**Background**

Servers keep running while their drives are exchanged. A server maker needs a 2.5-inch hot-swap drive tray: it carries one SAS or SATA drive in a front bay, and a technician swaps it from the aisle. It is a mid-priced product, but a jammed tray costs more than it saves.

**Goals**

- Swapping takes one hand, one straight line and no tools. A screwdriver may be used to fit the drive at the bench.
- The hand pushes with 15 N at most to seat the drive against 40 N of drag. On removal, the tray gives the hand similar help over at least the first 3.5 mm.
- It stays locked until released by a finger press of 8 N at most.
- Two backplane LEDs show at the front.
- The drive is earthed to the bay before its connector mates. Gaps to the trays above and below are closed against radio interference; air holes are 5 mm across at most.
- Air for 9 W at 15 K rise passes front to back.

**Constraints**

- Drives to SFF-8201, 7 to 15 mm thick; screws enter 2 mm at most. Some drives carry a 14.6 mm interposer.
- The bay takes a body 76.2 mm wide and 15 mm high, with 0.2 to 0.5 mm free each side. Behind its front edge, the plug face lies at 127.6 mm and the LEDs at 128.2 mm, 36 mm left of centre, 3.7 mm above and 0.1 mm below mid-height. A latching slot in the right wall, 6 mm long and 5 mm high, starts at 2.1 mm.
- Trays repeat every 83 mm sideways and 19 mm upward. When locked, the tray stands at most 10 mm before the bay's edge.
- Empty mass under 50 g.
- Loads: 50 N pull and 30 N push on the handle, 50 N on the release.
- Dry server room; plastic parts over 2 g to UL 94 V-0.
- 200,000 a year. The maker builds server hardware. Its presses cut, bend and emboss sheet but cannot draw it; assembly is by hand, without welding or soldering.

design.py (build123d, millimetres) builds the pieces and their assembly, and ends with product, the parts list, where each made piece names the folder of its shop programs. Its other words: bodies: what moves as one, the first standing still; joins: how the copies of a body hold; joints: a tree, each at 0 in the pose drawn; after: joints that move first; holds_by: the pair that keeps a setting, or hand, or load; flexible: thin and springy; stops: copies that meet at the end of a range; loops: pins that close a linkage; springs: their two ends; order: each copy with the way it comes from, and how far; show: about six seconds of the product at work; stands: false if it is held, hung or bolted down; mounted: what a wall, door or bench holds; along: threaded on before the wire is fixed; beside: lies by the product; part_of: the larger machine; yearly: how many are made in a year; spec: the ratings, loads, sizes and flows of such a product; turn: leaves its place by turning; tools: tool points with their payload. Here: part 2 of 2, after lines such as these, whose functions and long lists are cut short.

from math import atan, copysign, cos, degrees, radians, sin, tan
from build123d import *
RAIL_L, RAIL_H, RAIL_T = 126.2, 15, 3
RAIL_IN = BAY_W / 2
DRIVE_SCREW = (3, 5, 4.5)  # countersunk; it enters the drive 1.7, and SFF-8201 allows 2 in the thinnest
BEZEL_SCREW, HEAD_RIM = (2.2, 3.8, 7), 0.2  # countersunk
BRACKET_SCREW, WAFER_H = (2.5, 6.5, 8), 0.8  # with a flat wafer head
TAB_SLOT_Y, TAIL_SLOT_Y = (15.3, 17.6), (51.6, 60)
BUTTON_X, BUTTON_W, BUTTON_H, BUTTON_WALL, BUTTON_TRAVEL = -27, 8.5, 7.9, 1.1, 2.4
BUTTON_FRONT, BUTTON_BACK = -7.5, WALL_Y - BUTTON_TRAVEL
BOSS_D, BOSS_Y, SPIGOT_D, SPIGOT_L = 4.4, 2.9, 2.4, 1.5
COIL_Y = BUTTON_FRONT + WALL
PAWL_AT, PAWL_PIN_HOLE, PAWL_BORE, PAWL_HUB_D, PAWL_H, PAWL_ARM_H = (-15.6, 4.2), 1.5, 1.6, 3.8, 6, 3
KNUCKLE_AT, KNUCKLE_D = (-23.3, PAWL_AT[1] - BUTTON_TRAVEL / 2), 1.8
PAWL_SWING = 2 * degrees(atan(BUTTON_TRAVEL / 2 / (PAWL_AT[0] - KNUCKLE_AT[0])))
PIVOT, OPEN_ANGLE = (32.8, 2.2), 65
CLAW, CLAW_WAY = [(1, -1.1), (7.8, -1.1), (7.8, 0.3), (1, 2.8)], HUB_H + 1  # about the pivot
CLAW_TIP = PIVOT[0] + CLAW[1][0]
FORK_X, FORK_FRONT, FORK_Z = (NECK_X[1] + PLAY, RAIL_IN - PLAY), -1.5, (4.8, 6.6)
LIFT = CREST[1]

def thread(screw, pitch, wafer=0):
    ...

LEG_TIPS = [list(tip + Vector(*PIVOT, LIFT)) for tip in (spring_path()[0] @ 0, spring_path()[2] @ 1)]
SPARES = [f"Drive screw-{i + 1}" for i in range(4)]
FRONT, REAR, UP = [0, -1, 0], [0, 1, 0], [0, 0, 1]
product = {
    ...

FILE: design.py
    "pieces": {
        "Bezel": {"folder": "bezel", "material": "PC-ABS V0", "finish": "black plastic"},
        "Left rail": {"folder": "left_rail", "material": "PC-ABS V0", "finish": "#aaa9a0 plastic"},
        "Right rail": {"folder": "right_rail", "material": "PC-ABS V0", "finish": "#aaa9a0 plastic"},
        "EMI shield": {"folder": "shield", "material": "stainless spring steel 301", "finish": "stainless steel", "flexible": True},
        "Grounding spring": {"folder": "grounding_spring", "material": "stainless spring steel 301", "finish": "stainless steel", "flexible": True},
        "Light pipe": {"folder": "light_pipe", "material": "PC", "finish": "clear"},
        "Label": {"folder": "label", "material": "PET", "finish": "white plastic"},
        "Lever": {"folder": "lever", "material": "zinc", "finish": "#756c66 nickel"},  # Zamak, with copper and nickel; the nickel's last skin is black, and claw and free end get a PTFE film over it
        "Pivot bracket": {"folder": "bracket", "material": "zinc", "finish": "zinc"},
        "Pivot pin": {"folder": "pivot_pin", "material": "stainless steel 304", "finish": "stainless steel"},
        "Lever spring": {"folder": "lever_spring", "material": "stainless spring steel 301", "finish": "stainless steel", "flexible": True},
        "Button": {"folder": "button", "material": "PC-ABS V0", "finish": "black plastic"},
        "Button spring": {"folder": "button_spring", "material": "stainless spring steel 301", "finish": "stainless steel"},
        "Latch pawl": {"folder": "pawl", "material": "acetal (POM)", "finish": "black plastic"},
        "Pawl pin": {"folder": "pawl_pin", "material": "stainless steel 304", "finish": "stainless steel"},
        "Bezel screw": {"bought": "countersunk screw for plastics 2.2x7, cross recess", "material": "steel", "finish": "nickel", "threads": thread(BEZEL_SCREW, -0.98)},
        "Bracket screw": {"bought": "wafer-head screw M2.5x8, cross recess, with locking patch", "material": "steel", "finish": "nickel", "threads": thread(BRACKET_SCREW, 0.45, WAFER_H)},
        "Drive screw": {"bought": "countersunk drive screw M3x4.5, cross recess", "material": "steel", "finish": "nickel", "threads": thread(DRIVE_SCREW, 0.5)},
    },
    "bodies": {"frame": ["Bezel-1"], "lever": ["Lever-1"], "button": ["Button-1"], "pawl": ["Latch pawl-1"]},
    "joins": [
        ["Pivot pin-1", "Pivot bracket-1", "press"],
        ["Pawl pin-1", "Bezel-1", "press"],
        ["Button-1", "Bezel-1", "snap"],
        ["Light pipe-1", "Left rail-1", "snap"],
        # The grounding springs are hooked in by tail and tab; once a drive is fitted, its screws clamp them too
        ["Grounding spring-1", "Left rail-1", "snap"],
        ["Grounding spring-2", "Right rail-1", "snap"],
        ["Label-1", "Right rail-1", "glue"],
    ],
    "joints": [
        {"name": "button", "type": "slide", "on": "frame", "moves": "button", "at": [BUTTON_X, BUTTON_FRONT, LIFT], "axis": REAR, "range": [0, BUTTON_TRAVEL]},
        {"name": "pawl", "type": "hinge", "on": "frame", "moves": "pawl", "at": [*PAWL_AT, LIFT], "axis": [0, 0, -1], "range": [0, PAWL_SWING]},
        # The button is needed only to open: in closing, the lever rocks the pawl aside by its ramp
        {"name": "lever", "type": "hinge", "on": "frame", "moves": "lever", "at": [*PIVOT, LIFT], "axis": UP, "range": [0, OPEN_ANGLE],
         "after": {"button": BUTTON_TRAVEL}, "holds_by": ["Latch pawl-1", "Lever-1"]},
    ],
    "loops": [{"between": ["button", "pawl"], "type": "slot", "along": [1, 0, 0], "at": [*KNUCKLE_AT, LIFT], "axis": UP}],
    "stops": [
        {"joint": "button", "at": 0, "between": ["Button-1", "Bezel-1"]},
        {"joint": "button", "at": BUTTON_TRAVEL, "between": ["Button-1", "Bezel-1"]},
        {"joint": "lever", "at": 0, "between": ["Lever-1", "Bezel-1"]},
        {"joint": "lever", "at": OPEN_ANGLE, "between": ["Lever-1", "Pivot bracket-1"]},
    ],
    "springs": [
        {"copy": "Button spring-1", "from": ["button", [BUTTON_X, COIL_Y, LIFT]], "to": ["frame", [BUTTON_X, BOSS_Y, LIFT]]},
        {"copy": "Lever spring-1", "from": ["lever", LEG_TIPS[0]], "to": ["frame", LEG_TIPS[1]]},
    ],
    "order": [
        {"put": ["Bezel-1"]},
        {"put": ["Button spring-1"], "from": FRONT, "travel": 15},
        {"put": ["Button-1"], "from": FRONT, "travel": 15},
        {"put": ["Latch pawl-1"], "path": [[6, 0, 0], [0, -15, 0]]},
        {"put": ["Pawl pin-1"], "from": UP, "travel": 18},
        {"put": ["Pivot bracket-1"], "from": FRONT, "travel": 20},
        {"group": "hinge", "steps": [
            {"put": ["Lever-1"]},
            {"put": ["Lever spring-1"], "from": UP, "travel": 8}]},
        {"put": ["@hinge"], "path": [[3, 0, 0], [0, -18, 0]]},
        {"put": ["Pivot pin-1"], "from": UP, "travel": 16},
        {"put": ["EMI shield-1"], "from": REAR, "travel": 14},
        {"group": "left", "steps": [
            {"put": ["Left rail-1"]},
            {"put": ["Grounding spring-1"], "turn": {"at": [-RAIL_IN, TAIL_SLOT_Y[0] + 2, 0], "axis": UP, "angle": -40}, "path": [[-12, -12, 0]]},
            {"put": ["Light pipe-1"], "from": FRONT, "travel": RAIL_L + 2}]},
        {"put": ["@left"], "from": REAR, "travel": 22},
        {"put": ["Bezel screw-1"], "from": REAR, "travel": 10},
        {"group": "right", "steps": [
            {"put": ["Right rail-1"]},
            {"put": ["Grounding spring-2"], "turn": {"at": [RAIL_IN, TAIL_SLOT_Y[0] + 2, 0], "axis": UP, "angle": 40}, "path": [[12, -12, 0]]},
            {"put": ["Label-1"], "from": [-1, 0, 0], "travel": 6}]},
        {"put": ["@right"], "from": [1, 0, 0], "travel": 24},
        {"put": ["Bracket screw-1"], "from": REAR, "travel": 14},
        {"put": SPARES, "from": UP, "travel": 10},
    ],
    "show": [
        {"move": {"button": BUTTON_TRAVEL}, "seconds": 0.7},
        {"move": {"lever": 20}, "seconds": 0.4},
        {"move": {"button": 0}, "seconds": 0.4},
        {"move": {"lever": OPEN_ANGLE}, "seconds": 1.3},
        {"move": {"lever": 5}, "seconds": 1.8},
        {"move": {"button": BUTTON_TRAVEL}, "seconds": 0.3},
        {"move": {"lever": 0}, "seconds": 0.4},
        {"move": {"button": 0}, "seconds": 0.4},
    ],
    "beside": SPARES,
    "stands": False,
    "mounted": ["Left rail-1", "Right rail-1"],  # they slide in the guides of a server's bay, where the claw locks the tray
    "part_of": "server",
    "spec": {
        "size": [135, 79.5, 20],
        "mates": [["Left rail-1", "drive 2.5 bay"]],  # between both rails; outside they fit the maker's own bay
        "swap": {"pull": FRONT, "grip": "Lever-1", "release": "button", "tools": False},
        "air": {"in": FRONT, "watts": 9, "rise": 15},  # the drive's heat, and the server's fans
        "grams": 42,
        "work": [{"drive": "button", "by": "finger", "out": "pawl", "travel": PAWL_SWING}],
        "loads": [
            {"joint": "lever", "newtons": 30},
            {"on": "Lever-1", "newtons": 40, "way": REAR, "at": [CLAW_TIP - 0.5, PIVOT[1] + CLAW[1][1], LIFT]},  # connector and spring drag
            {"on": "Pivot bracket-1", "newtons": 50, "way": FRONT, "at": [*PIVOT, LIFT + FORK_Z[0]]},  # a pull on the handle
            {"on": "Button-1", "newtons": 50, "way": REAR},
        ],
    },
}
